**Background**
We supply equipment bases to small machine builders, who fit cameras, sensors and tools of their own and sell the finished vehicle. They ask for a metal tracked robot chassis, driven by radio, that arrives ready to run and that they can repair themselves. We expect to sell 300 a year.

**Goals**
- Carry 30 kg on the deck.
- Drive at 0.6 m/s or more on level ground with that payload, and climb a 1 in 10 ramp continuously.
- Turn on the spot with the payload.
- Get over a 70 mm kerb without payload, and survive dropping off it.
- Run for 0.4 hours at the rated draw of 135 W from an 11.1 V supply.
- Stop both drives when the radio signal is lost, or at one push of a control on the body.
- Let the owner change any worn piece of the running gear with hand tools.

**Constraints**
- At most 550 mm long, 370 mm wide and 150 mm high, over everything that stands out.
- At most 10 kg ready to drive, without payload. One person must be able to lift it by one hand.
- Customers' equipment bolts to the deck on a 62 mm square with M5 screws, or through 4 mm holes on an 84 × 60 mm rectangle.
- Dry ground, indoors and out, with dust and loose gravel. It need not stand rain.
- Parts and assembly labour under €600 a unit. Tooling must be recovered within three years.

---

**What the ground and the payload ask**

The chassis weighs 8.93 kg by budget, so laden it presses on the ground with 38.93 × 9.81 = 382 N. Three cases size the running gear:

- **Ramp.** A 1 in 10 slope takes 38 N, and rolling resistance, assumed at 5%, takes 19 N. That is 29 N a track.
- **Turning on the spot.** The tracks scrub sideways over 318 mm of ground length. With friction of 0.7 and tracks 251 mm apart, each must pull 0.7 × 382 × 318 / (4 × 251) = 85 N, and 10 N more for rolling resistance.
- **Rough ground.** The laden robot can balance on one pair of wheels a side. Four wheels then carry everything, 382 / 4 = 96 N each; I design for 97 N.

**Two motors set the hull's width**

Each track gets its own motor, so the robot steers by track speed and needs no steering gear. The motors lie end to end across the nose. Each is 83 mm long with its terminals, so the pair takes 166 of the 189 mm between the walls.

Using the full 370 mm of width would move the tracks to about 290 mm apart. That adds some 0.4 kg of floor and lid, and a laden turn would still exceed the motors' rated torque. I keep the narrower hull.

**Gearing: speed against turning**

The sprocket has 12 teeth at 10.6 mm pitch, so it moves 127 mm of track a turn and works at a radius of 20.2 mm. The bought 40 W gear motor gives 0.88 N m at 360 rpm, which is 0.76 m/s at 12 V. The ramp needs 29 N × 20.2 mm = 0.59 N m, inside the rating.

A laden turn needs 95 N × 20.2 mm = 1.9 N m. Doubling the 30:1 reduction would almost make that continuous, but even unloaded, at half the motor's free speed of 550 rpm, the robot would reach only 0.58 m/s and miss the target. I keep 30:1 and treat turning as a short-time duty. The controller allows 20 A for two seconds and limits heating over a minute to that of 6 A.

**Holding the sprocket at both ends**

A stalled motor gives 2.5 N m, or 124 N of track pull. With the sprocket simply hung on the 6 mm motor shaft, that pull acts 25 mm beyond the gearhead's boss. It bends the shaft to 124 × 25 / 21.2 = 146 MPa, reversing every turn, and all of it reaches the gearhead's bearings.

So the outer end runs on a ball bearing and a stub axle, carried by a 2 mm stainless plate on three M4 bolts. A brass hexagon coupling joins shaft and sprocket, with one set screw on the flat and a second to wedge the shaft. The sprocket is 7075 aluminium, turned and milled. Its tooth flanks lean only 8 degrees, so that a slack track is not lifted out of mesh.

**Two tracks of 101 equal links**

At 300 robots a year the tracks need 60,600 links. Even one minute of machining a link would add 3.4 hours to each robot, which the €600 aim cannot bear. The links are therefore die-cast in zinc with cored eyes and need no machining. Pins are cold-headed steel wire. These are the pieces with the numbers to repay dedicated tools, and a damaged link comes out by driving two pins.

**Wheels in scissor pairs**

Rigid wheels would put the load on whichever few met a stone. Sixteen separate sprung arms would need sixteen springs and pivots. Instead two arms cross on one pivot with one torsion spring between them, so eight sets carry sixteen wheels.

Each wheel rises 15 mm. The sets stand 90 mm apart. At full lift, neighbouring wheels come to 26.4 mm between centres, so 24 mm wheels keep 2.4 mm between them.

The spring's rate is 29 N mm a degree. A wheel carries about 14 N fully down and 65 N at the buffer, while the level laden load is 382 / 16 = 24 N. For payloads over 15 kg the spring's anchor screws move to second holes. These add 14 degrees of wind, or 14 × 29 / 24 = 17 N a wheel, and keep the laden hull from sinking on level ground.

The pivot is an 8 mm hardened dowel pressed into an aluminium hanger. In the worst case two wheels push 194 N, 19 mm from the hanger's face, which alone gives 194 × 19 / 50.3 = 73 MPa.

All 16 arms are one laser-cut 6 mm plate, turned over for the second arm of each set. The same turned wheel serves as road wheel and return roller, 24 in all. Both choices serve the cost aim.

**Raised ends and track tension**

Sprocket and idler sit 85 mm above the ground, so the track rises at about 44 degrees toward a 70 mm kerb. At the lamp end the hull's chin slopes back at 45 degrees from a height of 82 mm down. At kerb height it stands 244 − (82 − 70) = 232 mm from the middle and the tracks about 238 mm, so they meet the kerb first. A chin 10 mm lower would meet it 4 mm before them. The idler's axle slides in slots, 10 mm inward to fit the track and 10 mm outward for wear. It is clamped from outside into a tapped plate. A sprung tensioner would adjust itself, but adds pieces to each side.

**A welded tub from different sheets**

Floor and walls folded from one sheet would share one thickness. The walls take the hangers' loads and are 2 mm thick, while the floor is 1.2 mm, which has yet to be checked for a drop off the kerb. The thinner floor saves about 189 × 542 × 0.8 mm of steel, or 0.64 kg. The tub's sheets and its covers are S235, laser-cut and folded without dedicated tools. The tub is welded, then powder-coated.

The lid is one 1.5 mm sheet with its two sides folded down, and has the customers' hole patterns. It rests on the walls' flanges, hinges behind the nose and is held by two star knobs.

**Power, leads and radio**

The bought pack holds 11.1 V × 5.4 Ah = 60 Wh. It is strapped to a tray above the shut floor. Battery leads are 4 mm². Motor leads are 1.5 mm² and pass through grommets in the bulkhead. Every lead but the aerial's, which runs to the receiver, ends in a keyed plug at the controller, and none crosses a moving joint. The push button switches the main relay's coil and so cuts both drives.

Each motor's fan draws air through the bulkhead and blows it out behind the track. A steel tub shields radio, so the aerial sits outside, on the left wall.

**Building and opening it**

Nuts and posts are clinched into the sheets before welding and coating. Motors, sprockets and idlers follow. Each suspension set is built on the bench and bolted on from outside. The tracks are closed with a last pin and tensioned, then the outer drive plates go on. Electrics, panel, nose plate and lid come last.

For service, two knobs free the lid. The running gear comes off with hexagon keys, spanners and a pin punch.

**Check against the brief**

- **Payload 30 kg:** to be tested. The pivots carry it by calculation: scrubbing in a turn adds 0.7 × 194 × 38.5 / 50.3 = 104 MPa to their 73, and hardened 420 steel yields above 1000 MPa. The bending of the walls at the hangers and of the lid under equipment with a small foot must be worked out before release.
- **Speed 0.6 m/s:** met by calculation. At the 9.9 V cut-off the motors run free at 550 × 9.9 / 12 = 454 rpm; the 0.2 N m of level ground takes 43 of that, which leaves 0.87 m/s.
- **Ramp 1 in 10:** met by calculation, 0.59 of 0.88 N m.
- **Turn on the spot, laden:** in short bursts only, 60 × (6 / 13)² = 13 s a minute at 13 A. The buyer is to be asked whether that is enough; if not, it takes stronger motors. Motor heating is to be tested.
- **Kerb 70 mm:** missed nose first, as the hull stands ahead of the tracks there. The nose plate and the ends of floor and walls must move back behind them at kerb height, and the motors must be shifted to make room. Lamp end first, the tracks meet the kerb 238 − 232 = 6 mm before the chin; the climb and the drop are to be tested. Whether the chin stays clear when the kerb's edge pushes the track in between idler and front wheel is to be tested.
- **Run time 0.4 h at 135 W, 11.1 V:** 60 / 135 = 0.44 h from the full nominal capacity. The low-voltage cut-off takes some of that, so to be tested; under 54 Wh, the pack must be larger.
- **Stopping:** the button opens the main relay and cuts both drives, but the robot then coasts; how far is to be worked out with the brakes. The stop on lost signal is to be tested. Missed on a slope, where nothing holds the robot.
- **Hand-tool repair:** missed for the bearings, bushes and dowels, which are pressed in. They are changed together with their wheel, idler, bearing disc, arm or hanger; the rest comes off with hand tools. Those five must be stocked as spares with the pressed pieces already in, and the buyer asked whether that will do.
- **Size:** met, about 498 × 331 × 133 mm of 550 × 370 × 150 mm, over screw heads and carrying strap, and 502 mm long with the idlers fully out.
- **Mass 10 kg:** to be weighed with brakes. It is 8.93 kg by budget and about 9.3 kg summed over the pieces, which leaves 0.7 kg for the brakes.
- **One-hand lift:** to be tested. One handle is designed for 94 N, but it sits 72 mm off the middle, so the robot would hang tilted, and leaves only 13 mm under its bar for the fingers, too little for most hands. A carrying strap between the two handles therefore brings the grip over the centre of mass, about 20 mm from the middle toward the nose. With its loops drawn tight, the strap is 157 mm long between bars 134 mm apart. Round a hand 90 mm wide, each end has 33.5 mm to cross 22 mm, so it rises √(33.5² − 22²) = 25 mm and leaves 13 + 25 = 38 mm for the fingers. Its sewn loops measure 44 mm round, to pass the handles' legs of 36 mm. They go on the bars before the handles are screwed down, and slide along them to clear equipment on the 62 mm square. The grip and the lid's flexing are to be tested, at 2 × 10 × 9.81 = 196 N, as a lift may jerk.
- **Deck patterns:** met, with 5.5 mm holes on the 62 mm square and 4 mm holes on 84 × 60 mm.
- **Dust and gravel:** to be tested. The motor vents are open and the drives have no seals. Filters, and what they cost in cooling, are to be worked out.
- **€600 and tooling:** not costed. Parts, labour and tools must be priced before release, with the transmitter and charger that a robot ready to run needs and the model lacks. Tool-free sheet work, repeated pieces and bought motors, hinges and handles serve it.

There is no holding brake, so the robot can creep on a slope and hurt someone. Each drive needs a spring-applied brake that closes whenever its motor is not driven, as when power or signal goes, and holds at least 2 × 38 N / 2 × 20.2 mm = 0.77 N m at the sprocket, twice the laden ramp's pull, so that it also stops a rolling robot; its room is to be worked out, as the motors leave only 23 mm.

Other trade-offs remain. Steep slopes with full payload exceed the motors' continuous rating. Track tension and the spring setting are adjusted by hand.

The model that follows has no such brakes yet, and must not be released without them.

design.py (build123d, millimetres) builds the pieces and their assembly, and ends with product, the parts list, where each made piece names the folder of its shop programs. Its other words: bodies: what moves as one, the first standing still; joins: how the copies of a body hold; joints: a tree, each at 0 in the pose drawn; stops: copies that meet at the end of a range; rolls: how it runs on the floor; springs: their two ends; cables: drawn only; order: each copy with the way it comes from, and how far; show: about six seconds of the product at work; along: threaded on before the wire is fixed; carries: the load of its use; yearly: how many are made in a year; spec: the ratings, loads, sizes and flows of such a product; drives: what moves each axis; tools: tool points with their payload. Part 1 of 2:

FILE: design.py
import math
from collections import defaultdict

from build123d import *


# Hull
# The nose looks to -y, the lamps to +y.
DECK = 113  # top of the lid above the ground
SHEET, WALL, BELLY_T = 1.5, 2, 1.2  # covers and bulkhead, side walls, belly; each is its sheet's inner bend radius too
HULL_X, HULL_Y = 97.5, 244  # half the width of the covers, half the length
WALL_OUT = 96.5
WALL_IN = WALL_OUT - WALL
RIM = DECK - SHEET  # the covers lie here
BELLY = DECK - 58  # underside of the floor
FLOOR = BELLY + BELLY_T
CHIN = DECK - 31  # the lamp face turns in at 45 degrees here, so that the tracks meet a kerb first
SKIRT, SKIRT_RISE, SKIRT_R = DECK - 67, 30, 8  # the walls run on below the floor
LIP_Y, LIP_TOP = SHEET - HULL_Y, DECK - 43  # the floor's turned-up end behind the nose plate
FLANGE_X, FLANGE_END = 81, 200
TAB_X, NOSE_TAB, KNOB_TAB = 59, (-191.8, -203.5), 173  # lugs of the flanges
RELIEF, CORNER_R, BLUNT_R = 2.5, 3, 1.5
BULKHEAD_TOP, BULKHEAD_FLANGE = DECK - 6, 10
VENT, VENT_Z, VENT_PITCH = (3, 18), 73, 6  # each motor's fan draws air through the bulkhead and blows it out through its wall
INLET_X, INLETS, OUTLET_Y, OUTLETS = 45, 6, -193, 3
GROMMET_X, GROMMET_Z, GROMMET_D = 13, 78, 12

NOSE_SEAM, NOSE_KNEE, NOSE_SLOPE, NOSE_FOOT = -191.1, -227, 57, DECK - 58.5
NOSE_DROP = (HULL_Y + NOSE_KNEE) * math.tan(math.radians(NOSE_SLOPE))
NOSE_TOP_SCREW = (66, -197.5)
NOSE_SCREW_X, NOSE_SCREW_Z, NOSE_SLOT = 54, DECK - 49.5, 11.5

LID_Y, LID_X, LID_SKIRT = 190, 99, 10
LID_HOLES = [(0, 0, 12), (0, 69, 10)]  # x, y, diameter
LID_HOLE_PAIRS = [(31, 0, 5.5), (31, -62, 5.5), (42, 109, 4), (42, 169, 4), (28.5, 36, 2.5), (20.5, -33, 2.5)]
HANDLE_X, HANDLE_L, HANDLE_W, HANDLE_H = 72, 128, 10, 18
HANDLE_LEG, HANDLE_BAR, HANDLE_OUT_R, HANDLE_IN_R, HANDLE_TAP = 8, 5, 9, 3.5, 8
CARRY_Y, CARRY_W, CARRY_T, CARRY_LOOP = -20, 25, 1.5, 12  # the carrying strap, over the centre of mass; its loops pass the handles' legs
KNOB_AT, KNOB_D, KNOB_HUB, KNOB_H, KNOB_LOBES, KNOB_STUD, KNOB_HOLE = (66, 181), 24, (13.5, 3.5), 10, 6, 8, 6.6
HINGE_X, HINGE_ROWS, HINGE_PITCH = 60, (-177, -164), 24
HINGE_Y, HINGE_L, HINGE_LEAF, HINGE_PIN, HINGE_DROP = -182.5, 36, 1.1, 2, 14
KNUCKLE_R = HINGE_PIN / 2 + HINGE_LEAF
HINGE_Z = RIM - KNUCKLE_R
BULKHEAD_Y = HINGE_Y + KNUCKLE_R
HINGE_NOTCH = (-180.5, DECK - 13)  # the lid's front edge swings down into the walls
ANCHOR, EYE_BEND, EYE_T, EYE_SLOPE, EYE_REACH, LANYARD = (HANDLE_X, (HANDLE_LEG - HANDLE_L) / 2), 4.6, 0.5, 40, 9, 1.5  # the lid's wire stay and its stud in the floor

PANEL_SEAM, PANEL_END = 191, 245
PANEL_TAB_X, PANEL_TAB_W, PANEL_TAB_FOOT, PANEL_SCREW_Z, PANEL_SLOT = 50, 12, DECK - 18.5, DECK - 11.5, 2
PANEL_ROW = 209.5
PANEL_HOLES = [(83.5, 6), (59, 11), (-79, 16)]  # x, diameter
METER_X, METER_Y, METER_BEZEL, METER_CUT, METER_DEPTH = 17, 210.5, (48, 29, 2.5), (45.5, 26.5), 18
SERVO_X, SERVO_CUT, SERVO_HOLES = -39, (42, 20), (49, 10, 3.4)  # spare seat for a standard servo
LAMP_X, LAMP_Z, LAMP_HEAD, LAMP_SEAL = 72.5, DECK - 20, (12, 3), (14.5, 1)
LAMP_BARREL, LAMP_L, BARREL, BUTTON_L = 10, 14, 12, 23  # of lamps and button
KNOB_FREE, LID_OPEN, BUTTON_STROKE = 7 * 360, 112, 1.5

# Track
TRACK_X, TRACK_W, PITCH, LINKS = 125.5, 40, 10.6, 101
LINK_IN, LINK_FACE, CLEAT = 1.9, 0.9, 2.6  # from the pins to the wheel path, the outer face and the ground
EYE_R, EYE_GAP, EYE_PLAY = LINK_IN, 0.25, 0.2
TONGUE_X, BODY_X, WING_ROOT = 6.3, 16.3, -1.8
CHEVRON = [(6.4, -2.9), (8.6, -4.7), (10.2, -4.7), (11.2, -3.9), (13.4, -5.2), (15, -5.2), (15, -4.4), (6, 1.3), (6, 4.6)]
LINK_RIB, RIB_TOP = [(5, 2.15), (15.25, 2.15), (15.25, -4.3), (16.15, -4.3), (16.15, 3.05), (5, 3.05)], 1.7
PIN_D, PIN_L, PIN_HOLE, PIN_HEAD, PIN_KNURL = 1.5, 39.5, 1.7, (2.4, 0.5), (1.78, 3.2)
PIN_LEAD_IN = 0.2
FORK_EYE_Y = (PIN_HOLE - PIN_D - PITCH) / 2  # closer by the pin's play, so that the taut track has its pitch
WINDOW_X, WINDOW = 13.5, (3.2, 4)
WINDOW_FLARE = 0.45  # leads the teeth in
HORN_FOOT, HORN_TIP, HORN_H = (3, 5), (2, 2.2), 5
DIMPLE, LINK_DRAFT = (2.4, 0.7, 1.2), 3

# Drive
DRIVE_Y, DRIVE_Z, TEETH, PLATE = -225, DECK - 28, 12, 2
PITCH_R = PITCH / 2 / math.sin(math.pi / TEETH)
TOOTH_R, TOOTH_TIP, ROOT_R, GULLET = 21.7, 1.3, 16.2, 3.6  # radii; the flanks lean only 8 degrees, so that a slack track isn't lifted out of mesh
SPROCKET_W, SPROCKET_RIM, SPROCKET_HUB = 29, (35.6, 3), 18
GEARBOX_D, GEARBOX_L, CAN_D, CAN_L, TERMINAL_R, TERMINAL_L = 37, 21.5, 35.8, 57, 14, 4.5  # 37 mm gearhead on a 550 motor
MOTOR_OFF, MOTOR_TURN, MOTOR_RING, MOTOR_BOSS = 7, 30, 31, (12, 6)
MOTOR_SCREWS = (30, 150, 210, 330)
SHAFT_D, SHAFT_FLAT, SHAFT_L, FLAT_L = 6, 5.5, 21, 12
HEXAGON, COUPLING_X, LOCK_X, LOCK_L = 12, 101.5, 105.5, 10
JAM_TURN, JAM_L = 120, 4  # a second set screw wedges the shaft in its bore
HEX_POCKET, HEX_CORNER, HEX_TURNED, JOURNAL = (12.1, 5), 1.6, (13.2, 6), 9
POST_RING, DISC_POST_L, DISC_D = 25, 9, 31
STUB_HEXAGON, STUB_JOURNAL = (10, 5.2), (7.99, 5.5)
SPROCKET_IN, SPROCKET_OUT = TRACK_X - SPROCKET_W / 2, TRACK_X + SPROCKET_W / 2
HEX_L, COUPLING_L = SPROCKET_IN + HEX_POCKET[1] - COUPLING_X, SPROCKET_OUT - 0.3 - COUPLING_X
COUPLING_BORE, COUPLING_TAP = 15, 9
DISC_X = SPROCKET_OUT + DISC_POST_L
PLATE_NOSE, PLATE_EYE, PLATE_WINDOW = 10.5, 6, [(35, -7, 2.5), (53, -12, 2.5), (54, -2, 2.5)]
TIES = [(-198, DECK - 21.5), (-161, DECK - 21.5), (-165, DECK - 49.5)]  # bolts of the drive plate

# Flanged ball bearings, F686ZZ in every wheel and F688ZZ in the outer discs
BEARINGS = {"Bearing": (6, 8.2, 13, 15), "Drive bearing": (8, 10.4, 16, 18)}  # bore, inner ring, outer ring, flange
BEARING_W, RIB_W, LEAD_IN = 5, 1.1, 0.3
SEAT, DISC_SEAT = (sizes[2] - 0.01 for sizes in BEARINGS.values())
SEAT_DEPTH, SPACER_PILOT, SPACER_D, SPACER_BORE, SHIM = 4.2, 9.5, 9, 6.2, 3
END_FLOAT = 0.1  # a wheel's spacer is this much longer than its flanges ask, so that the axle's clamp never passes through the balls

# Suspension: four scissor sets a side, two arms and one torsion spring in each
WHEEL_D, WHEEL_SPAN, WHEEL_EDGE, GROOVE_W, GROOVE_DEPTH = 24, 18, 0.4, 4, HORN_H + 0.3  # a span is taken over both bearings
WHEEL_Z = CLEAT + LINK_IN + WHEEL_D / 2
GROUND_LINKS, SETS = 31, 4
END_WHEEL_Y = (GROUND_LINKS - 1) * PITCH / 2
LEG, ARM_SWING, ARM_T = (-24, -22), 30, 6  # with both arms at the buffer, the guide horns pass under the spring's coil
PIVOT_Z = WHEEL_Z - LEG[1]
PIVOTS = [(END_WHEEL_Y + LEG[0]) * (2 * k / (SETS - 1) - 1) for k in range(SETS)]
PIVOT_D, STOP_D, DOWEL_L, DOWEL_PRESS, PIVOT_TAP, SET_FLOAT = 8, 6, 50, 0.02, 8, 0.2  # both dowels are pressed right through the hanger, the stop pin flush with its back
BUSH_D, BUSH_L, BUSH_FLANGE = 10, 6.5, (15, 1)
STOP_R, BUFFER_D, BUFFER_BORE, STOP_PLAY = 19, 10, 5.5, 0.8  # the buffer is stretched over its pin
AXLE_EYE, PIVOT_EYE, ANCHOR_EYE, STOP_EYE, ARM_WAIST = 9, 10, 6, 11.5, (-2, -24, -12)  # radii of the arm's outline
WHEEL_IN, WHEEL_OUT = TRACK_X - WHEEL_SPAN / 2, TRACK_X + WHEEL_SPAN / 2
ARM_GAP = WHEEL_SPAN + 2 * SHIM
ARM_IN, ARM_OUT = TRACK_X - ARM_GAP / 2 - ARM_T, TRACK_X + ARM_GAP / 2 + ARM_T
HANGER_W, HANGER_L, HANGER_FOOT, HANGER_SCREW_Z = 16, 71, 10, 75  # a bar on the wall carries each set and a return roller
HANGER_T = ARM_IN - BUSH_FLANGE[1] - WALL_OUT
SLEEVE_D, SLEEVE_BORE, SLEEVE_L = 17, 8.3, ARM_GAP - 0.7  # short, so that neither thick arm plates nor swollen nylon let the end screw clamp the arms
SPRING_WIRE, SPRING_R, SPRING_PITCH, SPRING_TURNS, SPRING_LEG, SPRING_FREE = 3, 11, 3.2, 6.25, 24, -12  # the load winds it up, at 29 N mm a degree: a wheel bears about 14 N fully down and 65 N at its buffer
SPRING_LEAVES = 270 - 180 * (SPRING_TURNS % 1)  # where the inner arm's leg leaves the coil
SETTINGS = [(0, 14), (7, 20)]  # degrees of further preload, and reach along the leg: the anchor screws move to the second holes for loads over 15 kg
IDLER_D, IDLER_SPAN, IDLER_TRAVEL, IDLER_SPARE = 36, 31, 10, 10
STAY, IDLER_TAIL = (-40, 3), 60  # from the idler's axle
NUT_PLATE_T, NUT_PLATE_EYES = 5, (8, 6)

# Electrics
BOARD_AT, BOARD_SIZE, BOARD_T, BOARD_POSTS, BOARD_HOLE, POST_L = (0, -112), (120, 100), 1.6, (110, 90), 3.2, 8
BOARD_Z = BELLY + POST_L
PACK_Y, PACK = 45, (48, 150, 28)  # three-cell lithium pack
TRAY_W, TRAY_POSTS, PACK_Z = 68, (58, 138), BOARD_Z + SHEET  # the straps go round pack and tray, inside the shut floor
STRAP_PITCH, STRAP_W, STRAP_T, STRAP_SLOT = 80, 20, 1.2, (3, 22)
RECEIVER_AT, RECEIVER, TAPE = (-40, 160), (26, 46, 14), 1
AERIAL_AT, AERIAL, AERIAL_STUD = (89, 78), (34, 7), (10, 7)  # outside the steel tub, on the left wall, where the track and two hangers shelter it
# Connectors: width, depth, height of the socket, height of the plug above it, pitch
CONNECTORS = {"Battery": (15.6, 8.2, 15.5, 8, 7.2), "Motor": (10.2, 5.2, 10.5, 6.5, 5), "Signal": (7.4, 5.8, 7, 2.8, 2.5), "Receiver": (12.4, 5.8, 7, 2.8, 2.5)}
SHROUD, POWER_PINS = 0.8, {"Battery": 4.5, "Motor": 1.8}
SOCKET_ROW, MOTOR_SOCKET, FUSE_PEG, FUSE_PEG_D = 43, (25, -35), (16, 34.5), 2.4
SOCKETS = {"battery": ("Battery", 0, SOCKET_ROW), "right motor": ("Motor", *MOTOR_SOCKET), "left motor": ("Motor", -MOTOR_SOCKET[0], MOTOR_SOCKET[1]),
           "right lamp": ("Signal", 45, SOCKET_ROW), "left lamp": ("Signal", -45, SOCKET_ROW), "voltmeter": ("Signal", 35, SOCKET_ROW),
           "button": ("Signal", -35, SOCKET_ROW), "receiver": ("Receiver", -22, SOCKET_ROW)}
CLIP_X, CLIP_ROWS, CLIP, CLIP_WINDOW, LANE, TIE_HEAD = 66, (125, -15), (16, 12, 6), (11, 3), 2.6, 4.7
BATTERY_WIRE, MOTOR_WIRE, SIGNAL_WIRE, RECEIVER_CABLE, COAX = 4.2, 2.8, 1.4, 3, 1.4  # 4, 1.5, 0.25 and 4 x 0.14 mm2, 50 ohm

TRIP, STEER = 500, 150

CLEAR = {3: 3.4, 4: 4.5, 6: 6.4}
CAP_HEAD = {3: (5.5, 2.5), 4: (7, 3), 5: (8.5, 4), 6: (10, 5)}  # ISO 4762: head, key
NUT = {3: (5.5, 2.4), 4: (7, 3.2), 6: (10, 5.2)}  # ISO 4032: flats, height
CLINCH = {4: (5.4, 7.9, 2), 5: (6.4, 8.7, 2), 6: (8.7, 11, 4)}  # shank, body, height
POST_D, STUD = 4.2, (4, 8)
WASHERS = {"Washer M4": (4.3, 12, 1), "Washer M5": (5.3, 15, 1), "Slot washer": (6.4, 25, 1.5)}  # bore, outside, thickness
SPACERS = {"Wheel spacer": WHEEL_SPAN - 2 * BEARING_W, "Idler spacer": IDLER_SPAN - 2 * BEARING_W, "Roller spacer": WHEEL_IN - WALL_OUT - HANGER_T,
           "Short spacer": TRACK_X - IDLER_SPAN / 2 - WALL_OUT - WASHERS["Slot washer"][2] - NUT[6][1]}
WHEEL_W, IDLER_W = (span - 2 * RIB_W - END_FLOAT for span in (WHEEL_SPAN, IDLER_SPAN))
SIDES, HANDS = (1, -1), ((1, "right"), (-1, "left"))
UP, DOWN = (Align.CENTER, Align.CENTER, Align.MIN), (Align.CENTER, Align.CENTER, Align.MAX)


def polar(r, degrees, about=(0, 0)):
    return about[0] + r * math.cos(math.radians(degrees)), about[1] + r * math.sin(math.radians(degrees))


def bearing_of(a, b):
    return math.degrees(math.atan2(b[1] - a[1], b[0] - a[0]))


def both(x, *rest):
    return [(side * x, *rest) for side in SIDES]


def wraps(circles):
    """A band drawn anticlockwise round circles (u, v, r): for each, the angle at which it arrives and the angle through which it wraps. A negative r is a hollow."""
    leave = [bearing_of(a, b) - math.degrees(math.acos((a[2] - b[2]) / math.dist(a[:2], b[:2]))) for a, b in zip(circles, circles[1:] + circles[:1])]
    return [(leave[k - 1], (leave[k] - leave[k - 1]) % 360 - 360 * (c[2] < 0)) for k, c in enumerate(circles)]


def band(circles):
    """The face inside such a band."""
    arcs = [[polar(c[2], start + turn * f, c) for f in (0, 0.5, 1)] for c, (start, turn) in zip(circles, wraps(circles))]
    edges = [e for a, b in zip(arcs, arcs[1:] + arcs[:1]) for e in (Edge.make_three_point_arc(*a), Edge.make_line(a[2], b[0]))]
    return Face(Wire(edges))


def folded(points, t):
    """The section of a bent sheet, whose outside runs through points and turns left at each bend."""
    ways = [bearing_of(a, b) for a, b in zip(points, points[1:])]
    with BuildSketch(mode=Mode.PRIVATE) as section:
        with BuildLine():
            for depth in (0, t):
                last = polar(depth, ways[0] + 90, points[0])
                for corner, way, onward in zip(points[1:], ways, ways[1:]):
                    turn = (onward - way) % 360
                    centre = polar(2 * t / math.cos(math.radians(turn / 2)), way + turn / 2 + 90, corner)
                    arc = [polar(2 * t - depth, way - 90 + turn * f, centre) for f in (0, 0.5, 1)]
                    Line(last, arc[0])
                    ThreePointArc(*arc)
                    last = arc[2]
                Line(last, polar(depth, ways[-1] + 90, points[-1]))
            for k in (0, -1):
                Line(points[k], polar(t, ways[k] + 90, points[k]))
        make_face()
    return section.sketch


def wrap_radius(wheel):
    """Radius of the track pins round a plain wheel."""
    return math.hypot(wheel / 2 + LINK_IN, PITCH / 2)


def solve(miss, low, high):
    """Where the rising function miss passes 0."""
    for _ in range(36):
        low, high = (low, (low + high) / 2) if miss((low + high) / 2) > 0 else ((low + high) / 2, high)
    return low


TOP_RUN = DRIVE_Z + PITCH_R
IDLER_Z = TOP_RUN - wrap_radius(IDLER_D)
ROLLER_Z = TOP_RUN - LINK_IN - WHEEL_D / 2


def track_pins(idler_y):
    """The pins (y, z) of one track: along the ground, up round the idler, back to the sprocket and down."""
    wheels = [(END_WHEEL_Y, WHEEL_Z, wrap_radius(WHEEL_D)), (idler_y, IDLER_Z, wrap_radius(IDLER_D)), (DRIVE_Y, DRIVE_Z, PITCH_R), (-END_WHEEL_Y, WHEEL_Z, wrap_radius(WHEEL_D))]
    arcs = wraps(wheels)

    def on_path(t):
        k, f = min(int(t // 2), 3), t - 2 * min(int(t // 2), 3)
        start, turn = arcs[k]
        if f < 1 or k == 3:
            return polar(wheels[k][2], start + turn * f, wheels[k])
        a, b = polar(wheels[k][2], start + turn, wheels[k]), polar(wheels[k + 1][2], start + turn, wheels[k + 1])
        return a[0] + (b[0] - a[0]) * (f - 1), a[1] + (b[1] - a[1]) * (f - 1)

    pins = [((k - GROUND_LINKS / 2) * PITCH, CLEAT) for k in range(GROUND_LINKS + 1)]
    t = 0.5
    while len(pins) < LINKS:
        t = solve(lambda u: math.dist(on_path(u), pins[-1]) - PITCH, t, t + 1.5)
        pins.append(on_path(t))
    return pins


IDLER_Y = solve(lambda y: math.dist((pins := track_pins(y))[-1], pins[0]) - PITCH, 213, 225)  # where the track is taut
TRACK_PINS = track_pins(IDLER_Y)
TOOTH_TURN = next(bearing_of((DRIVE_Y, DRIVE_Z), p) for p in TRACK_PINS if p[0] < DRIVE_Y) + 180 / TEETH
GEARBOX_AT = polar(MOTOR_OFF, MOTOR_TURN - 90, (DRIVE_Y, DRIVE_Z))
MOTOR_HOLES = [polar(MOTOR_RING / 2, a + MOTOR_TURN, GEARBOX_AT) for a in MOTOR_SCREWS]
POST_HOLES = [polar(POST_RING / 2, a) for a in (30, 150, 270)]
BOARD_HOLES = [(BOARD_AT[0] + x, BOARD_AT[1] + y) for y in (-BOARD_POSTS[1] / 2, BOARD_POSTS[1] / 2) for x, in both(BOARD_POSTS[0] / 2)]
TRAY_HOLES = [(x, PACK_Y + y) for y, in both(TRAY_POSTS[1] / 2) for x, in both(TRAY_POSTS[0] / 2)]
HINGE_SCREWS = [(x + dx, y) for x, in both(HINGE_X) for dx, in both(HINGE_PITCH / 2) for y in HINGE_ROWS]
LEAF_SCREWS = [(x + dx, HINGE_Z - HINGE_DROP) for x, in both(HINGE_X) for dx, in both(HINGE_PITCH / 2)]
HANDLE_SCREWS = [(x, y) for x, in both(HANDLE_X) for y, in both((HANDLE_L - HANDLE_LEG) / 2)]
STRAPS = [PACK_Y + y for y, in both(STRAP_PITCH / 2)]
HANGER_HOLES = [(0, PIVOT_D - DOWEL_PRESS), (STOP_R, STOP_D - DOWEL_PRESS), (HANGER_SCREW_Z - PIVOT_Z, CLEAR[6]), (ROLLER_Z - PIVOT_Z, CLEAR[6])]
HANGER_BOLTS = [(y, z) for y in PIVOTS for z in (HANGER_SCREW_Z, ROLLER_Z)]
SPRING_ANCHORS = [polar(reach, SPRING_LEAVES - turn - 90, polar(SPRING_R + (SPRING_WIRE + CAP_HEAD[4][0]) / 2, SPRING_LEAVES - turn)) for turn, reach in SETTINGS]


# Hull

def make_belly():
    with BuildPart() as belly:
        with BuildSketch(Plane.YZ):
            add(folded([(LIP_Y, LIP_TOP), (LIP_Y, BELLY), (HULL_Y - (CHIN - BELLY), BELLY), (HULL_Y, CHIN), (HULL_Y, RIM)], BELLY_T))
        extrude(amount=WALL_IN, both=True)
        with BuildSketch(Plane.XZ.offset(-HULL_Y)):
            with Locations((0, LAMP_Z)):
                Circle(BARREL / 2 + 0.2)
            with Locations(*both(LAMP_X, LAMP_Z)):
                Circle(LAMP_BARREL / 2 + 0.2)
            with Locations(*both(PANEL_TAB_X, PANEL_SCREW_Z)):
                Circle(CLINCH[4][0] / 2)
            with Locations(*both(PANEL_TAB_X, RIM)):
                Rectangle(PANEL_TAB_W + 1, 2 * SHEET + 0.4)  # room for the bends of the panel's tabs
        extrude(amount=BELLY_T, mode=Mode.SUBTRACT)
        with BuildSketch(Plane.XZ.offset(-LIP_Y)):
            with Locations(*both(NOSE_SCREW_X, NOSE_SCREW_Z)):
                Circle(CLINCH[4][0] / 2)
        extrude(amount=-BELLY_T, mode=Mode.SUBTRACT)
        with BuildSketch(Plane.XY.offset(BELLY)):
            with Locations(*BOARD_HOLES, *TRAY_HOLES):
                Circle(POST_D / 2)
            with Locations(ANCHOR):
                Circle(STUD[0] / 2)
        extrude(amount=BELLY_T, mode=Mode.SUBTRACT)
    return belly.part


def make_right_wall():
    bend, knee = RIM - 2 * WALL, NOSE_KNEE + 2
    with BuildPart() as wall:
        with BuildSketch(Plane.YZ.offset(WALL_IN)) as web:
            Polygon((LIP_Y, BELLY), (LIP_Y + SKIRT_RISE, SKIRT), (HULL_Y - (CHIN - SKIRT), SKIRT), (HULL_Y, CHIN), (HULL_Y, RIM),
                    (FLANGE_END + RELIEF, RIM), (FLANGE_END + RELIEF, bend - WALL), (FLANGE_END, bend - WALL), (FLANGE_END, bend),
                    (HINGE_NOTCH[0], bend), HINGE_NOTCH, (NOSE_TAB[0], HINGE_NOTCH[1]), (NOSE_TAB[0], bend), (NOSE_TAB[1], bend),
                    (NOSE_TAB[1], bend - WALL), (NOSE_TAB[1] - RELIEF, bend - WALL), (NOSE_TAB[1] - RELIEF, RIM), (knee, RIM),
                    (LIP_Y, RIM - (knee - LIP_Y) * math.tan(math.radians(NOSE_SLOPE))), align=None)
            fillet([v for v in web.vertices() if v.Y < SKIRT + 1], SKIRT_R)
            with Locations((DRIVE_Y, DRIVE_Z)):
                Circle(MOTOR_BOSS[0] / 2 + 0.15, mode=Mode.SUBTRACT)
            for d, holes in ((CLEAR[3], MOTOR_HOLES), (CLINCH[4][0], TIES), (CLINCH[6][0], HANGER_BOLTS)):
                with Locations(*holes):
                    Circle(d / 2, mode=Mode.SUBTRACT)
            with Locations((IDLER_Y + (IDLER_SPARE - IDLER_TRAVEL) / 2, IDLER_Z)):
                SlotOverall(IDLER_TRAVEL + IDLER_SPARE + 6, CLEAR[6], mode=Mode.SUBTRACT)
                with Locations(STAY):
                    SlotCenterToCenter(IDLER_TRAVEL + IDLER_SPARE, CLEAR[4], mode=Mode.SUBTRACT)
            with Locations((OUTLET_Y, VENT_Z)):
                with GridLocations(VENT_PITCH, 0, OUTLETS, 1):
                    SlotOverall(VENT[1], VENT[0], rotation=90, mode=Mode.SUBTRACT)
        extrude(amount=WALL)
        for start, end in ((FLANGE_END, HINGE_NOTCH[0]), NOSE_TAB):
            with BuildSketch(Plane.XZ.offset(-start)):
                add(folded([(WALL_OUT, bend - 1), (WALL_OUT, RIM), (FLANGE_X, RIM)], WALL))
            extrude(amount=start - end)
        for (start, end), hole, size in (((FLANGE_END, KNOB_TAB), KNOB_AT, 5), (NOSE_TAB, NOSE_TOP_SCREW, 4)):
            with BuildSketch(Plane.XY.offset(RIM)) as lug:
                with Locations((TAB_X, end)):
                    Rectangle(FLANGE_X - TAB_X, start - end, align=Align.MIN)
                fillet(lug.vertices().group_by(Axis.X)[0], CORNER_R)
                with Locations(hole):
                    Circle(CLINCH[size][0] / 2, mode=Mode.SUBTRACT)
            extrude(amount=-WALL)
    return wall.part


def make_left_wall():
    with BuildPart() as wall:
        add(mirror(make_right_wall(), Plane.YZ, mode=Mode.PRIVATE))
        with BuildSketch(Plane.YZ.offset(-WALL_OUT)):
            with Locations(AERIAL_AT):
                Circle(AERIAL_STUD[0] / 2 + 0.2)
        extrude(amount=WALL, mode=Mode.SUBTRACT)
    return wall.part


def make_bulkhead():
    with BuildPart() as bulkhead:
        with BuildSketch(Plane.YZ):
            add(folded([(BULKHEAD_Y + BULKHEAD_FLANGE, BULKHEAD_TOP), (BULKHEAD_Y, BULKHEAD_TOP), (BULKHEAD_Y, FLOOR)], SHEET))
        extrude(amount=WALL_IN, both=True)
        with BuildSketch(Plane.XZ.offset(-BULKHEAD_Y)):
            with Locations(*both(GROMMET_X, GROMMET_Z)):
                Circle(GROMMET_D / 2)
            with Locations(*LEAF_SCREWS):
                Circle(CLEAR[3] / 2)
            with Locations(*both(INLET_X, VENT_Z)):
                with GridLocations(VENT_PITCH, 0, INLETS, 1):
                    SlotOverall(VENT[1], VENT[0], rotation=90)
        extrude(amount=-SHEET, mode=Mode.SUBTRACT)
    return bulkhead.part


def make_battery_tray():
    with BuildPart() as tray:
        with BuildSketch():
            RectangleRounded(TRAY_W, PACK[1], CORNER_R)
            with GridLocations(*TRAY_POSTS, 2, 2):
                Circle(CLEAR[3] / 2, mode=Mode.SUBTRACT)
            with GridLocations(PACK[0] + STRAP_T, STRAP_PITCH, 2, 2):
                RectangleRounded(*STRAP_SLOT, 1, mode=Mode.SUBTRACT)
        extrude(amount=SHEET)
    return tray.part


def make_lid():
    with BuildPart() as lid:
        with BuildSketch(Plane.XZ):
            add(folded([(LID_X, DECK - LID_SKIRT), (LID_X, DECK), (-LID_X, DECK), (-LID_X, DECK - LID_SKIRT)], SHEET))
        extrude(amount=LID_Y, both=True)
        fillet(lid.edges().filter_by(Axis.X).group_by(Axis.Z)[0], CORNER_R)
        holes = LID_HOLES + [h for pair in LID_HOLE_PAIRS for h in both(*pair)] + both(*KNOB_AT, KNOB_HOLE)
        holes += [(*p, CLEAR[3]) for p in HINGE_SCREWS] + [(*p, CLEAR[4]) for p in HANDLE_SCREWS]
        with BuildSketch(Plane.XY.offset(DECK)):
            for x, y, d in holes:
                with Locations((x, y)):
                    Circle(d / 2)
        extrude(amount=-SHEET, mode=Mode.SUBTRACT)
    return lid.part


def make_nose_plate():
    with BuildPart() as nose:
        with BuildSketch(Plane.YZ):
            add(folded([(NOSE_SEAM, DECK), (NOSE_KNEE, DECK), (-HULL_Y, DECK - NOSE_DROP), (-HULL_Y, NOSE_FOOT)], SHEET))
        extrude(amount=HULL_X, both=True)
        fillet(nose.edges().filter_by(Axis.Y).group_by(Axis.Z)[0], BLUNT_R)
        with BuildSketch(Plane.XY.offset(DECK)):
            with Locations(*both(*NOSE_TOP_SCREW)):
                Circle(CLEAR[4] / 2)
        extrude(amount=-SHEET, mode=Mode.SUBTRACT)
        with BuildSketch(Plane.XZ.offset(HULL_Y)):
            with Locations(*both(NOSE_SCREW_X, NOSE_SCREW_Z + NOSE_SLOT / 2)):
                SlotCenterToCenter(NOSE_SLOT, CLEAR[4], rotation=90)
        extrude(amount=-SHEET, mode=Mode.SUBTRACT)
    return nose.part


def make_instrument_panel():
    root = HULL_Y - SHEET - 1
    with BuildPart() as panel:
        with BuildSketch(Plane.XY.offset(DECK)) as top:
            with Locations((0, PANEL_SEAM)):
                Rectangle(2 * HULL_X, PANEL_END - PANEL_SEAM, align=(Align.CENTER, Align.MIN))
            fillet(top.vertices().group_by(Axis.Y)[-1], BLUNT_R)
            with Locations(*both(PANEL_TAB_X, root)):
                Rectangle(PANEL_TAB_W + 2, 10, align=(Align.CENTER, Align.MIN), mode=Mode.SUBTRACT)  # bend reliefs
            for x, d in PANEL_HOLES:
                with Locations((x, PANEL_ROW)):
                    Circle(d / 2, mode=Mode.SUBTRACT)
            with Locations((METER_X, METER_Y)):
                Rectangle(*METER_CUT, mode=Mode.SUBTRACT)
            with Locations((SERVO_X, PANEL_ROW)):
                Rectangle(*SERVO_CUT, mode=Mode.SUBTRACT)
                Rectangle(SERVO_HOLES[0] + SERVO_HOLES[2], 2, mode=Mode.SUBTRACT)  # for the servo's ribs
                with GridLocations(*SERVO_HOLES[:2], 2, 2):
                    Circle(SERVO_HOLES[2] / 2 - 0.1, mode=Mode.SUBTRACT)
        extrude(amount=-SHEET)
        for x, in both(PANEL_TAB_X):
            with BuildSketch(Plane.YZ.offset(x)):
                add(folded([(HULL_Y + SHEET, PANEL_TAB_FOOT), (HULL_Y + SHEET, DECK), (root, DECK)], SHEET))
            extrude(amount=PANEL_TAB_W / 2, both=True)
        fillet(panel.edges().filter_by(Axis.Y).group_by(Axis.Z)[0], CORNER_R)
        with BuildSketch(Plane.XZ.offset(-HULL_Y)):
            with Locations(*both(PANEL_TAB_X, PANEL_SCREW_Z + PANEL_SLOT / 2)):
                SlotCenterToCenter(PANEL_SLOT, CLEAR[4], rotation=90)
        extrude(amount=-SHEET, mode=Mode.SUBTRACT)
    return panel.part


# Track

def drafted(outline, z0, z1, angle=LINK_DRAFT):
    """A prism on an anticlockwise outline, whose sides lean in from z0 to z1."""
    ways = [bearing_of(a, b) for a, b in zip(outline, outline[1:] + outline[:1])]
    turns = [(b - a + 180) % 360 - 180 for a, b in zip(ways[-1:] + ways, ways)]
    lean = abs(z1 - z0) * math.tan(math.radians(angle))
    foot = [(*p, z0) for p in outline]
    top = [(*polar(lean / math.cos(math.radians(turn / 2)), way - turn / 2 + 90, p), z1) for p, way, turn in zip(outline, ways, turns)]
    sides = [(foot[k - 1], foot[k], top[k], top[k - 1]) for k in range(len(outline))]
    return Solid(Shell([Face(Wire.make_polygon(corners)) for corners in (foot, top, *sides)])).fix()


def mirrored(half):
    return [(-x, y) for x, y in half[::-1]]


def link_body():
    """The link without its eyes' bores. Its die parts in the plane of the pins."""
    end, edge, far = PITCH / 2, PITCH / 2 - EYE_R - EYE_GAP, PITCH
    fork, wing, tip = TONGUE_X + EYE_PLAY, BODY_X + EYE_PLAY, TRACK_W / 2
    plan = [(fork, -edge), (fork, -far), (BODY_X, -far), (BODY_X, WING_ROOT), (tip, edge), (tip, far), (wing, far), (wing, edge), (TONGUE_X, edge), (TONGUE_X, far)]
    window = [(WINDOW_X + dx * WINDOW[0] / 2, dy * WINDOW[1] / 2) for dx, dy in ((-1, -1), (1, -1), (1, 1), (-1, 1))]
    with BuildPart() as link:
        for z in (CLEAT, -CLEAT):
            add(drafted(plan + mirrored(plan), 0, z))
        with BuildSketch(Plane.YZ):
            with Locations((0, -LINK_IN)):
                Rectangle(PITCH, LINK_IN + LINK_FACE, align=(Align.CENTER, Align.MIN))
            with Locations(*both(end, 0)):
                Circle(EYE_R)
        extrude(amount=TRACK_W, both=True, mode=Mode.INTERSECT)
        add(drafted(CHEVRON + mirrored(CHEVRON), LINK_FACE, CLEAT))
        for rib in (LINK_RIB, mirrored(LINK_RIB)):
            add(drafted(rib, LINK_FACE, RIB_TOP))
        with Locations((0, DIMPLE[2], CLEAT)):
            Cone(DIMPLE[0] / 2 - DIMPLE[1], DIMPLE[0] / 2, DIMPLE[1], align=DOWN, mode=Mode.SUBTRACT)
        with BuildSketch(Plane.XY.offset(-LINK_IN)):
            Rectangle(*HORN_FOOT)
        with BuildSketch(Plane.XY.offset(-LINK_IN - HORN_H)):
            Rectangle(*HORN_TIP)
        loft(ruled=True)
        fillet(link.faces().filter_by(Plane.XY).sort_by(Axis.Z)[1].inner_wires()[0].edges(), 0.3)
        for hole in (window, mirrored(window)):
            add(drafted(hole, 0, CLEAT, -LINK_DRAFT), mode=Mode.SUBTRACT)
        for x, in both(WINDOW_X):
            with BuildSketch(Location((x, 0, 0))):
                Rectangle(*WINDOW)
            with BuildSketch(Location((x, 0, -LINK_IN))):
                Rectangle(WINDOW[0] + 2 * LINK_IN * math.tan(math.radians(LINK_DRAFT)), WINDOW[1] + 2 * WINDOW_FLARE)
            loft(ruled=True, mode=Mode.SUBTRACT)
    return link.part


def eye_mouths():
    """Where a core pin enters an eye, looking out, and how deep it goes."""
    return [(Plane((side * x, y, 0), z_dir=(side, 0, 0)), depth) for side in SIDES for x, y, depth in ((TRACK_W / 2, PITCH / 2, TRACK_W / 2), (BODY_X, FORK_EYE_Y, BODY_X - TONGUE_X + 1))]


def make_track_link():
    with BuildPart() as link:
        add(link_body())
        with BuildSketch(Plane.YZ):
            with Locations((PITCH / 2, 0), (FORK_EYE_Y, 0)):
                Circle(PIN_HOLE / 2)
        extrude(amount=TRACK_W, both=True, mode=Mode.SUBTRACT)
        with Locations(*[mouth for mouth, _ in eye_mouths()]):
            Cone(PIN_HOLE / 2 - PIN_LEAD_IN, PIN_HOLE / 2 + PIN_LEAD_IN, 2 * PIN_LEAD_IN, align=DOWN, mode=Mode.SUBTRACT)
    return link.part


def make_track_pin():
    """Knurled under the head, where it grips the link's wing; zinc plated and passivated black."""
    with BuildPart() as pin:
        Cylinder(PIN_D / 2, PIN_L, align=DOWN)
        chamfer(pin.edges().sort_by(Axis.Z)[0], 0.3)
        Cylinder(PIN_KNURL[0] / 2, PIN_KNURL[1], align=DOWN)
        Cylinder(PIN_HEAD[0] / 2, PIN_HEAD[1], align=UP)
    return pin.part


# Drive

def lock_axis(turn):
    """Its z runs out along a set screw, so many degrees on from the shaft's flat."""
    return Location((0, 0, LOCK_X - COUPLING_X), (0, 0, turn)) * Location((0, 0, 0), (-90, 0, 0))


def make_coupling():
    corner, turned, journal = HEXAGON * 0.58, HEX_TURNED[0] / 2, JOURNAL / 2 - 0.015
    with BuildPart() as coupling:
        with BuildSketch(Plane.XZ):
            Polygon((0, 0), (corner - 1, 0), (corner, 1), (corner, HEX_L - HEX_TURNED[1]), (turned, HEX_L - HEX_TURNED[1]), (turned, HEX_L - 0.5), (turned - 0.5, HEX_L),
                    (journal, HEX_L), (journal, COUPLING_L - 0.5), (journal - 0.5, COUPLING_L), (0, COUPLING_L), align=None)
        revolve(axis=Axis.Z)
        with BuildSketch():
            RegularPolygon(HEXAGON / 2, 6, major_radius=False)
        extrude(amount=COUPLING_L, mode=Mode.INTERSECT)
        with Locations((0, 0, COUPLING_L)):
            Hole(2, COUPLING_TAP)  # M4
            Hole(1.65, COUPLING_TAP + 3)
        Cylinder(SHAFT_D / 2, COUPLING_BORE, align=UP, mode=Mode.SUBTRACT)  # the gearhead's 6 mm D-shaft
        Cone(SHAFT_D / 2 + 0.4, SHAFT_D / 2, 0.4, align=UP, mode=Mode.SUBTRACT)
        with Locations(*[lock_axis(turn) for turn in (0, JAM_TURN)]):
            Cylinder(2, HEXAGON, align=UP, mode=Mode.SUBTRACT)  # M4 set screws
    return coupling.part


def sprocket_outline():
    step = 360 / TEETH
    return band([c for k in range(TEETH) for c in ((*polar(TOOTH_R - TOOTH_TIP, k * step), TOOTH_TIP), (*polar(ROOT_R + GULLET, (k + 0.5) * step), -GULLET))])


def hex_pocket():
    with BuildSketch(mode=Mode.PRIVATE) as pocket:
        RegularPolygon(HEX_POCKET[0] / 2, 6, major_radius=False)
        fillet(pocket.vertices(), HEX_CORNER)
    return pocket.sketch


def make_sprocket():
    """Two rows of teeth for the windows of the links, which lie on the rims beside them."""
    with BuildPart() as sprocket:
        Cylinder(SPROCKET_HUB / 2, SPROCKET_W, align=UP)
        for teeth, rim in ((0, PLATE), (SPROCKET_W - PLATE, SPROCKET_W - PLATE - SPROCKET_RIM[1])):
            extrude(Plane.XY.offset(teeth) * sprocket_outline(), PLATE, dir=(0, 0, 1))
            with Locations((0, 0, rim)):
                Cylinder(SPROCKET_RIM[0] / 2, SPROCKET_RIM[1], align=UP)
        Cylinder(JOURNAL / 2, SPROCKET_W, align=UP, mode=Mode.SUBTRACT)
        extrude(hex_pocket(), HEX_POCKET[1], mode=Mode.SUBTRACT)
        with Locations((0, 0, HEX_POCKET[1])):
            Cone(JOURNAL / 2 + 0.5, JOURNAL / 2, 0.5, align=UP, mode=Mode.SUBTRACT)
        with Locations(*[(*p, SPROCKET_W) for p in POST_HOLES]):
            Hole(1.5, PLATE + SPROCKET_RIM[1])  # M3
    return sprocket.part


def mouths(part, d):
    """Both edges of a bore."""
    return part.edges().filter_by(GeomType.CIRCLE).filter_by(lambda edge: math.isclose(edge.radius, d / 2))


def make_bearing_disc():
    with BuildPart() as disc:
        with BuildSketch():
            Circle(DISC_D / 2)
            Circle(DISC_SEAT / 2, mode=Mode.SUBTRACT)
            with Locations(*POST_HOLES):
                Circle(CLEAR[3] / 2 - 0.1, mode=Mode.SUBTRACT)
        extrude(amount=PLATE)
        chamfer(mouths(disc, DISC_SEAT), LEAD_IN)
    return disc.part


def make_stub_axle():
    """Screwed to the drive plate; the disc's bearing floats on its journal."""
    (flats, height), (d, length) = STUB_HEXAGON, STUB_JOURNAL
    with BuildPart() as stub:
        Cylinder(0.58 * flats, height, align=UP)
        chamfer(stub.edges().filter_by(GeomType.CIRCLE), 0.08 * flats)
        with BuildSketch():
            RegularPolygon(flats / 2, 6, major_radius=False)
        extrude(amount=height, mode=Mode.INTERSECT)
        Cylinder(d / 2, height + length, align=UP)
        chamfer(stub.edges().sort_by(Axis.Z)[-1], LEAD_IN)
        Hole(3)  # M6
    return stub.part


def make_drive_plate():
    ties = [(y - DRIVE_Y, z - DRIVE_Z) for y, z in TIES]
    with BuildPart() as plate:
        with BuildSketch():
            add(band([(0, 0, PLATE_NOSE), (*ties[2], PLATE_EYE), (*ties[1], PLATE_EYE)]))
            add(band(PLATE_WINDOW), mode=Mode.SUBTRACT)
            Circle(CLEAR[6] / 2, mode=Mode.SUBTRACT)
            with Locations(*ties):
                Circle(CLEAR[4] / 2, mode=Mode.SUBTRACT)
        extrude(amount=PLATE)
    return plate.part


# Running gear

def make_hanger():
    with BuildPart() as hanger:
        with Locations((0, -HANGER_FOOT, 0)):
            Box(HANGER_W, HANGER_L, HANGER_T, align=(Align.CENTER, Align.MIN, Align.MIN))
        for y, d in HANGER_HOLES:
            with Locations((0, y, HANGER_T)):
                CounterSinkHole(d / 2, d / 2 + LEAD_IN, counter_sink_angle=90)
    return hanger.part


def make_arm_plate():
    inset = math.degrees(STOP_PLAY / 2 / STOP_R)
    with BuildPart() as arm:
        with BuildSketch():
            add(band([(*LEG, AXLE_EYE), ARM_WAIST, (0, 0, PIVOT_EYE), (0, STOP_R, STOP_EYE), (*polar(STOP_R, 90 + ARM_SWING), STOP_EYE), (*SPRING_ANCHORS[1], ANCHOR_EYE)]))
            Circle(BUSH_D / 2, mode=Mode.SUBTRACT)
            with Locations(LEG):
                Circle(CLEAR[6] / 2, mode=Mode.SUBTRACT)
            with Locations(*SPRING_ANCHORS):
                Circle(2, mode=Mode.SUBTRACT)  # M4
            SlotArc(CenterArc((0, 0), STOP_R, 90 + inset, ARM_SWING - 2 * inset, mode=Mode.PRIVATE), BUFFER_D + STOP_PLAY, mode=Mode.SUBTRACT)
        extrude(amount=ARM_T)
        chamfer(mouths(arm, BUSH_D), LEAD_IN)
    return arm.part


def make_idler_plate():
    with BuildPart() as plate:
        with BuildSketch():
            add(band([(0, 0, PIVOT_EYE), (-IDLER_TAIL, STAY[1], PLATE_EYE)]))
            Circle(CLEAR[6] / 2, mode=Mode.SUBTRACT)
            with Locations(STAY):
                Circle(CLEAR[4] / 2, mode=Mode.SUBTRACT)
        extrude(amount=PLATE)
    return plate.part


def make_nut_plate():  # slides inside the wall and takes the idler's axle and stay
    with BuildPart() as plate:
        with BuildSketch():
            add(band([(0, 0, NUT_PLATE_EYES[0]), (*STAY, NUT_PLATE_EYES[1])]))
        extrude(amount=NUT_PLATE_T)
        Hole(3)  # M6
        with Locations(STAY):
            Hole(2)  # M4
    return plate.part


def grooved_wheel(d, width):
    """Two rims that run beside the guide horns, with a seat for a flanged bearing at each end. The bore between them pilots the spacer."""
    with BuildPart() as wheel:
        Cylinder(d / 2, width, align=UP)
        Cylinder(SPACER_PILOT / 2, width, align=UP, mode=Mode.SUBTRACT)
        with Locations((0, 0, 0), (0, 0, width)):
            Cylinder(SEAT / 2, 2 * SEAT_DEPTH, mode=Mode.SUBTRACT)
        chamfer(wheel.edges().filter_by(GeomType.CIRCLE).filter_by_position(Axis.Z, -1, 1) + wheel.edges().group_by(Axis.Z)[-1] + mouths(wheel, SPACER_PILOT), WHEEL_EDGE)
        with BuildSketch(Plane.XZ):
            with Locations((d / 2, width / 2)):
                Rectangle(2 * GROOVE_DEPTH, GROOVE_W)
        revolve(axis=Axis.Z, mode=Mode.SUBTRACT)
    return wheel.part


def make_wheel():  # road wheel and return roller
    return grooved_wheel(WHEEL_D, WHEEL_W)


def make_idler():
    return grooved_wheel(IDLER_D, IDLER_W)


def spacer(length):
    with BuildPart() as tube:
        Cylinder(SPACER_D / 2, length, align=UP)
        Cylinder(SPACER_BORE / 2, length, align=UP, mode=Mode.SUBTRACT)
        chamfer(mouths(tube, SPACER_BORE), LEAD_IN)
    return tube.part


def make_short_spacer():
    return spacer(SPACERS["Short spacer"])


def make_wheel_spacer():
    return spacer(SPACERS["Wheel spacer"])


def make_idler_spacer():
    return spacer(SPACERS["Idler spacer"])


def make_roller_spacer():
    return spacer(SPACERS["Roller spacer"])


def spring_path(hand):
    """The wire's middle as the spring sits, from the inner arm's leg to the outer arm's."""
    with BuildLine(mode=Mode.PRIVATE) as path:
        height = SPRING_TURNS * SPRING_PITCH
        coil = Helix(SPRING_PITCH, height, SPRING_R, (0, 0, -height / 2), mode=Mode.PRIVATE).rotate(Axis.Z, SPRING_LEAVES)
        add(coil := coil if hand > 0 else coil.mirror(Plane.XY))
        Line(coil @ 0 + Vector(polar(SPRING_LEG, SPRING_LEAVES - 90)), coil @ 0)
        Line(coil @ 1, coil @ 1 + Vector(polar(SPRING_LEG, 270 - SPRING_LEAVES)))
    return path.wire()


def torsion_spring(hand):
    path = spring_path(hand)
    with BuildPart() as spring:
        with BuildSketch(Plane(path @ 0, z_dir=path % 0)):
            Circle(SPRING_WIRE / 2)
        sweep(path=path)
    return spring.part


def make_right_spring():  # wound right-handed
    return torsion_spring(1)


def make_left_spring():  # wound left-handed
    return torsion_spring(-1)


def make_controller_board():
    with BuildPart() as board:
        with BuildSketch():
            Rectangle(*BOARD_SIZE)
            with GridLocations(*BOARD_POSTS, 2, 2):
                Circle(BOARD_HOLE / 2, mode=Mode.SUBTRACT)
            with Locations(FUSE_PEG):
                Circle(FUSE_PEG_D / 2, mode=Mode.SUBTRACT)  # locates the main fuse's holder
            for kind, x, y in SOCKETS.values():
                if kind in POWER_PINS:
                    with Locations(*[(x + dx, y) for dx, in both(CONNECTORS[kind][4] / 2)]):
                        Circle(POWER_PINS[kind] / 2, mode=Mode.SUBTRACT)
        extrude(amount=BOARD_T)
    return board.part


# Bought parts

def cap_screw(d, length):
    with BuildPart() as screw:
        Cylinder(CAP_HEAD[d][0] / 2, d, align=UP)
        chamfer(screw.edges().sort_by(Axis.Z)[-1], d / 10)
        Cylinder(d / 2, length, align=DOWN)
        chamfer(screw.edges().sort_by(Axis.Z)[0], 0.12 * d)
        with BuildSketch(Plane.XY.offset(d)):
            RegularPolygon(CAP_HEAD[d][1] / 2, 6, major_radius=False)
        extrude(amount=-0.55 * d, mode=Mode.SUBTRACT)
    return screw.part


def set_screw(d, length):
    with BuildPart() as screw:
        Cylinder(d / 2, length, align=DOWN)
        chamfer(screw.edges().sort_by(Axis.Z)[0], 0.12 * d)
        with BuildSketch():
            RegularPolygon(d / 4, 6, major_radius=False)
        extrude(amount=-min(d, length / 2), mode=Mode.SUBTRACT)
    return screw.part


def nut(d, flats, height, collar=0):
    with BuildPart() as hexagon:
        Cylinder(0.58 * flats, height, align=UP)
        chamfer(hexagon.edges().filter_by(GeomType.CIRCLE), 0.07 * flats)
        with BuildSketch():
            RegularPolygon(flats / 2, 6, major_radius=False)
        extrude(amount=height, mode=Mode.INTERSECT)
        if collar:
            with Locations((0, 0, height)):
                Cone(0.47 * flats, 0.4 * flats, collar, align=UP)
        Cylinder(d / 2, height + collar, align=UP, mode=Mode.SUBTRACT)
    return hexagon.part


def ring(bore, outside, height):
    with BuildPart() as tube:
        Cylinder(outside / 2, height, align=UP)
        Cylinder(bore / 2, height, align=UP, mode=Mode.SUBTRACT)
    return tube.part


def clinch_nut(d):
    with BuildPart() as insert:
        Cylinder(CLINCH[d][1] / 2, CLINCH[d][2], align=UP)
        Cylinder(CLINCH[d][0] / 2, 0.9, align=DOWN)
        Hole(d / 2)
    return insert.part


def pin(d, length):
    with BuildPart() as rod:
        Cylinder(d / 2, length, align=UP)
        chamfer(rod.edges().filter_by(GeomType.CIRCLE), 0.08 * d)
    return rod.part


def make_pivot_pin():
    with BuildPart() as rod:
        add(pin(PIVOT_D, DOWEL_L))
        Cylinder(2.5, PIVOT_TAP + 2, align=UP, mode=Mode.SUBTRACT)  # M5
    return rod.part


def make_bush():
    """Its flange seats on z = 0; the bore is as pressed in."""
    with BuildPart() as bush:
        Cylinder(BUSH_D / 2, BUSH_L - BUSH_FLANGE[1], align=DOWN)
        chamfer(bush.edges().sort_by(Axis.Z)[0], 0.4)
        Cylinder(BUSH_FLANGE[0] / 2, BUSH_FLANGE[1], align=UP)
        Hole(PIVOT_D / 2 + 0.025)
        chamfer(mouths(bush, PIVOT_D + 0.05), LEAD_IN)
    return bush.part


def make_floor_stud():
    with BuildPart() as stud:
        Cylinder(STUD[0] / 2, STUD[1], align=UP)
        chamfer(stud.edges().sort_by(Axis.Z)[-1], 0.12 * STUD[0])
    return stud.part


def eye_slope():
    """Its y runs from the bend along the barrel."""
    return Location((0, EYE_BEND, 0), (EYE_SLOPE, 0, 0))


def make_lanyard_eye():
    with BuildPart() as eye:
        with BuildSketch():
            Circle(4.5)
            Rectangle(4, EYE_BEND, align=(Align.CENTER, Align.MIN))
            Circle(CLEAR[4] / 2 - 0.1, mode=Mode.SUBTRACT)
        extrude(amount=EYE_T)
        with Locations(eye_slope()):
            Box(4, 4, EYE_T, align=(Align.CENTER, Align.MIN, Align.MIN))
        with Locations(eye_slope() * Location((0, EYE_REACH, EYE_T / 2), (90, 0, 0))):
            Cylinder(1.6, 6, align=UP)  # swaged on the wire
    return eye.part


def make_cable_tie():
    """Round two motor leads, which run along y."""
    r = MOTOR_WIRE + 0.1
    with BuildPart() as tie:
        with BuildSketch(Plane.XZ):
            Circle(r + 1)
            Circle(r, mode=Mode.SUBTRACT)
        extrude(amount=1.25, both=True)
        with Locations((0, 0, -r)):
            Box(5, TIE_HEAD, 3.6, align=DOWN)
    return tie.part

def make_disc_standoff():
    with BuildPart() as post:
        with BuildSketch():
            RegularPolygon(NUT[3][0] / 2, 6, major_radius=False)
        extrude(amount=DISC_POST_L)
        with Locations((0, 0, DISC_POST_L)):
            Hole(1.5, 6)
        Cylinder(1.5, 6, align=DOWN)
    return post.part


def outer_ring(kind):
    """With its shields; the flange lies on z = 0."""
    _, race, outside, flange = BEARINGS[kind]
    with BuildPart() as outer:
        Cylinder(flange / 2, RIB_W, align=UP)
        Cylinder(outside / 2, BEARING_W, align=UP)
        chamfer(outer.edges().sort_by(Axis.Z)[-1], LEAD_IN)
        with Locations((0, 0, 0), (0, 0, BEARING_W)):
            Cylinder(outside / 2 - 0.8, 0.6, mode=Mode.SUBTRACT)
        Cylinder(race / 2 + 0.03, BEARING_W, align=UP, mode=Mode.SUBTRACT)
    return outer.part


def inner_ring(kind):
    return ring(*BEARINGS[kind][:2], BEARING_W)


def make_gear_motor():
    with BuildPart() as motor:
        with Locations((0, -MOTOR_OFF, 0)):
            Cylinder(GEARBOX_D / 2, GEARBOX_L, align=DOWN)
            Cylinder(CAN_D / 2, GEARBOX_L + CAN_L, align=DOWN)
            fillet(motor.edges().sort_by(Axis.Z)[0], 1.5)
            with PolarLocations(MOTOR_RING / 2, 6, 30):
                Cylinder(1.5, 4, align=DOWN, mode=Mode.SUBTRACT)
        with Locations((0, -MOTOR_OFF, -GEARBOX_L - CAN_L)):
            Cylinder(6.5, TERMINAL_L - 0.5, align=DOWN)  # rear bearing
            with Locations(*both(TERMINAL_R, 0)):
                Box(0.6, 4, TERMINAL_L, align=DOWN)
            with Locations((0, 0, 12)):
                with PolarLocations(CAN_D / 2, 4, 45):
                    Box(3, 9, 5, mode=Mode.SUBTRACT)  # vents at the brushes
        Cylinder(MOTOR_BOSS[0] / 2, MOTOR_BOSS[1], align=UP)
        Cylinder(SHAFT_D / 2 + 0.02, 2 * MOTOR_BOSS[1], mode=Mode.SUBTRACT)
    return motor.part


def make_motor_shaft():
    with BuildPart() as shaft:
        with Locations((0, 0, SHAFT_L)):
            Cylinder(SHAFT_D / 2 - 0.01, SHAFT_L + MOTOR_BOSS[1] - 0.1, align=DOWN)
        chamfer(shaft.edges().sort_by(Axis.Z)[-1], 0.5)
        with Locations((0, SHAFT_FLAT, SHAFT_L)):
            Box(SHAFT_D, SHAFT_D, FLAT_L, align=DOWN, mode=Mode.SUBTRACT)
    return shaft.part


def make_fixed_leaf():
    """About the pin, which runs along x."""
    with BuildPart() as leaf:
        with BuildSketch(Plane.XZ.offset(-KNUCKLE_R)):
            Rectangle(HINGE_L, HINGE_DROP + 5, align=(Align.CENTER, Align.MAX))
            Rectangle(HINGE_L / 3, 2 * KNUCKLE_R + 1, mode=Mode.SUBTRACT)
        extrude(amount=HINGE_LEAF)
        with Locations(*[Location((x, 0, 0), (0, 90, 0)) for x, in both(HINGE_L / 3)]):
            Cylinder(KNUCKLE_R, HINGE_L / 3)
        Cylinder(HINGE_PIN / 2, HINGE_L, rotation=(0, 90, 0))
        with Locations(*[Location((x, KNUCKLE_R, -HINGE_DROP), (90, 0, 0)) for x, in both(HINGE_PITCH / 2)]):
            Cylinder(2.3, 3, align=UP)  # drawn collars, M3
            Cylinder(1.5, 3, align=UP, mode=Mode.SUBTRACT)
    return leaf.part


def make_lid_leaf():
    holes = [(x, y - HINGE_Y) for x, in both(HINGE_PITCH / 2) for y in HINGE_ROWS]
    with BuildPart() as leaf:
        with BuildSketch(Plane.XY.offset(KNUCKLE_R)):
            with Locations((0, KNUCKLE_R + 0.3)):
                Rectangle(HINGE_L, HINGE_ROWS[1] - HINGE_Y + 2, align=(Align.CENTER, Align.MIN))
            Rectangle(HINGE_L / 3 - 0.2, 2 * KNUCKLE_R, align=(Align.CENTER, Align.MIN))
        extrude(amount=-HINGE_LEAF)
        Cylinder(KNUCKLE_R, HINGE_L / 3 - 0.2, rotation=(0, 90, 0))
        Cylinder(HINGE_PIN / 2 + 0.03, HINGE_L, rotation=(0, 90, 0), mode=Mode.SUBTRACT)
        with Locations(*[(x, y, KNUCKLE_R) for x, y in holes]):
            Cylinder(2.3, 3, align=DOWN)  # drawn collars, M3
            Cylinder(1.5, 3, align=DOWN, mode=Mode.SUBTRACT)
    return leaf.part


def make_handle():
    with BuildPart() as handle:
        with BuildSketch() as side:
            Rectangle(HANDLE_L, HANDLE_H, align=(Align.CENTER, Align.MIN))
            fillet(side.vertices().group_by(Axis.Y)[-1], HANDLE_OUT_R)
            RectangleRounded(HANDLE_L - 2 * HANDLE_LEG, 2 * (HANDLE_H - HANDLE_BAR), HANDLE_IN_R, mode=Mode.SUBTRACT)
        extrude(amount=HANDLE_W / 2, both=True)
        with Locations(Plane.XZ):
            with Locations(*both((HANDLE_L - HANDLE_LEG) / 2, 0)):
                Hole(2, HANDLE_TAP)  # M4
                Hole(1.65, HANDLE_TAP + 2)
    return handle.part


def make_carrying_strap():
    """It lies on the deck, z = 0, with a sewn loop round each handle's bar."""
    span, bar = 2 * HANDLE_X - HANDLE_W, HANDLE_H - HANDLE_BAR / 2
    with BuildPart() as strap:
        with BuildSketch(Plane.XZ):
            with Locations((0, bar / 2)):
                RectangleRounded(span, bar, CARRY_T + 0.5)
            with Locations((0, CARRY_T + bar / 2)):
                RectangleRounded(span - 2 * CARRY_T, bar, 0.5, mode=Mode.SUBTRACT)
            with Locations(*both(HANDLE_X, HANDLE_H - CARRY_LOOP / 2)):
                Rectangle(HANDLE_W + 2 * CARRY_T, CARRY_LOOP + 2 * CARRY_T)
                Rectangle(HANDLE_W, CARRY_LOOP, mode=Mode.SUBTRACT)
        extrude(amount=CARRY_W / 2, both=True)
    return strap.part


def make_star_knob():
    step, rim = 360 / KNOB_LOBES, KNOB_D / 2 + 0.2
    lobes = [c for k in range(KNOB_LOBES) for c in ((*polar(KNOB_D / 2 - 2.4, k * step), 2.4), (*polar(KNOB_D / 2 + 1.4, (k + 0.5) * step), -4))]
    with BuildPart() as knob:
        with BuildSketch(Plane.XZ):
            Polygon((0, KNOB_HUB[1]), (rim, KNOB_HUB[1]), (rim, KNOB_H - 1), (7.5, KNOB_H), (6.5, KNOB_H), (4, KNOB_H - 1.5), (0, KNOB_H - 2), align=None)
        revolve(axis=Axis.Z)
        extrude(band(lobes), KNOB_H, mode=Mode.INTERSECT)
        Cylinder(KNOB_HUB[0] / 2, KNOB_HUB[1], align=UP)
        Cylinder(3, 7, align=UP, mode=Mode.SUBTRACT)
    return knob.part


def make_knob_stud():
    with BuildPart() as stud:
        Cylinder(2.5, KNOB_STUD, align=DOWN)
        chamfer(stud.edges().sort_by(Axis.Z)[0], 0.5)
        Cylinder(3, 7, align=UP)
    return stud.part


def make_voltmeter():
    with BuildPart() as meter:
        Box(*METER_BEZEL, align=UP)
        chamfer(meter.edges().group_by(Axis.Z)[-1], 1)
        with BuildSketch(Plane.XY.offset(METER_BEZEL[2])):
            Rectangle(METER_BEZEL[0] - 7, METER_BEZEL[1] - 7)
        extrude(amount=-2, taper=45, mode=Mode.SUBTRACT)
        Box(METER_CUT[0] - 0.4, METER_CUT[1] - 0.4, METER_DEPTH, align=DOWN)
        with BuildSketch(Plane.XZ):
            for side in SIDES:  # snap barbs
                Polygon(*[(side * (METER_CUT[0] / 2 + dx), -SHEET - dz) for dx, dz in ((-0.2, 0.05), (-0.2, 5), (0.5, 0.05))][::side], align=None)
        extrude(amount=3, both=True)
    return meter.part


def make_meter_window():
    with BuildPart() as window:
        with Locations((0, 0, METER_BEZEL[2] - 2)):
            Box(METER_BEZEL[0] - 11, METER_BEZEL[1] - 11, 0.6, align=UP)
    return window.part


def make_button_body():
    with BuildPart() as body:
        Cylinder(7.5, 1.5, align=UP)
        chamfer(body.edges().sort_by(Axis.Z)[-1], 1, 1.4)
        Cylinder(BARREL / 2, 12, align=DOWN)
        Cylinder(BARREL / 2 - 1, BUTTON_L - 5, align=DOWN)
        with Locations(*both(CONNECTORS["Signal"][4], 0, -BUTTON_L)):
            Box(0.5, 2.2, 5, align=UP)  # solder tags
        with Locations((0, 0, -2.6)):
            Cylinder(4.85, 9, align=UP, mode=Mode.SUBTRACT)
    return body.part


def make_button_cap():
    with BuildPart() as cap:
        with Locations((0, 0, -1)):
            Cylinder(4.75, 2.8, align=UP)
        chamfer(cap.edges().sort_by(Axis.Z)[-1], 0.25)
    return cap.part
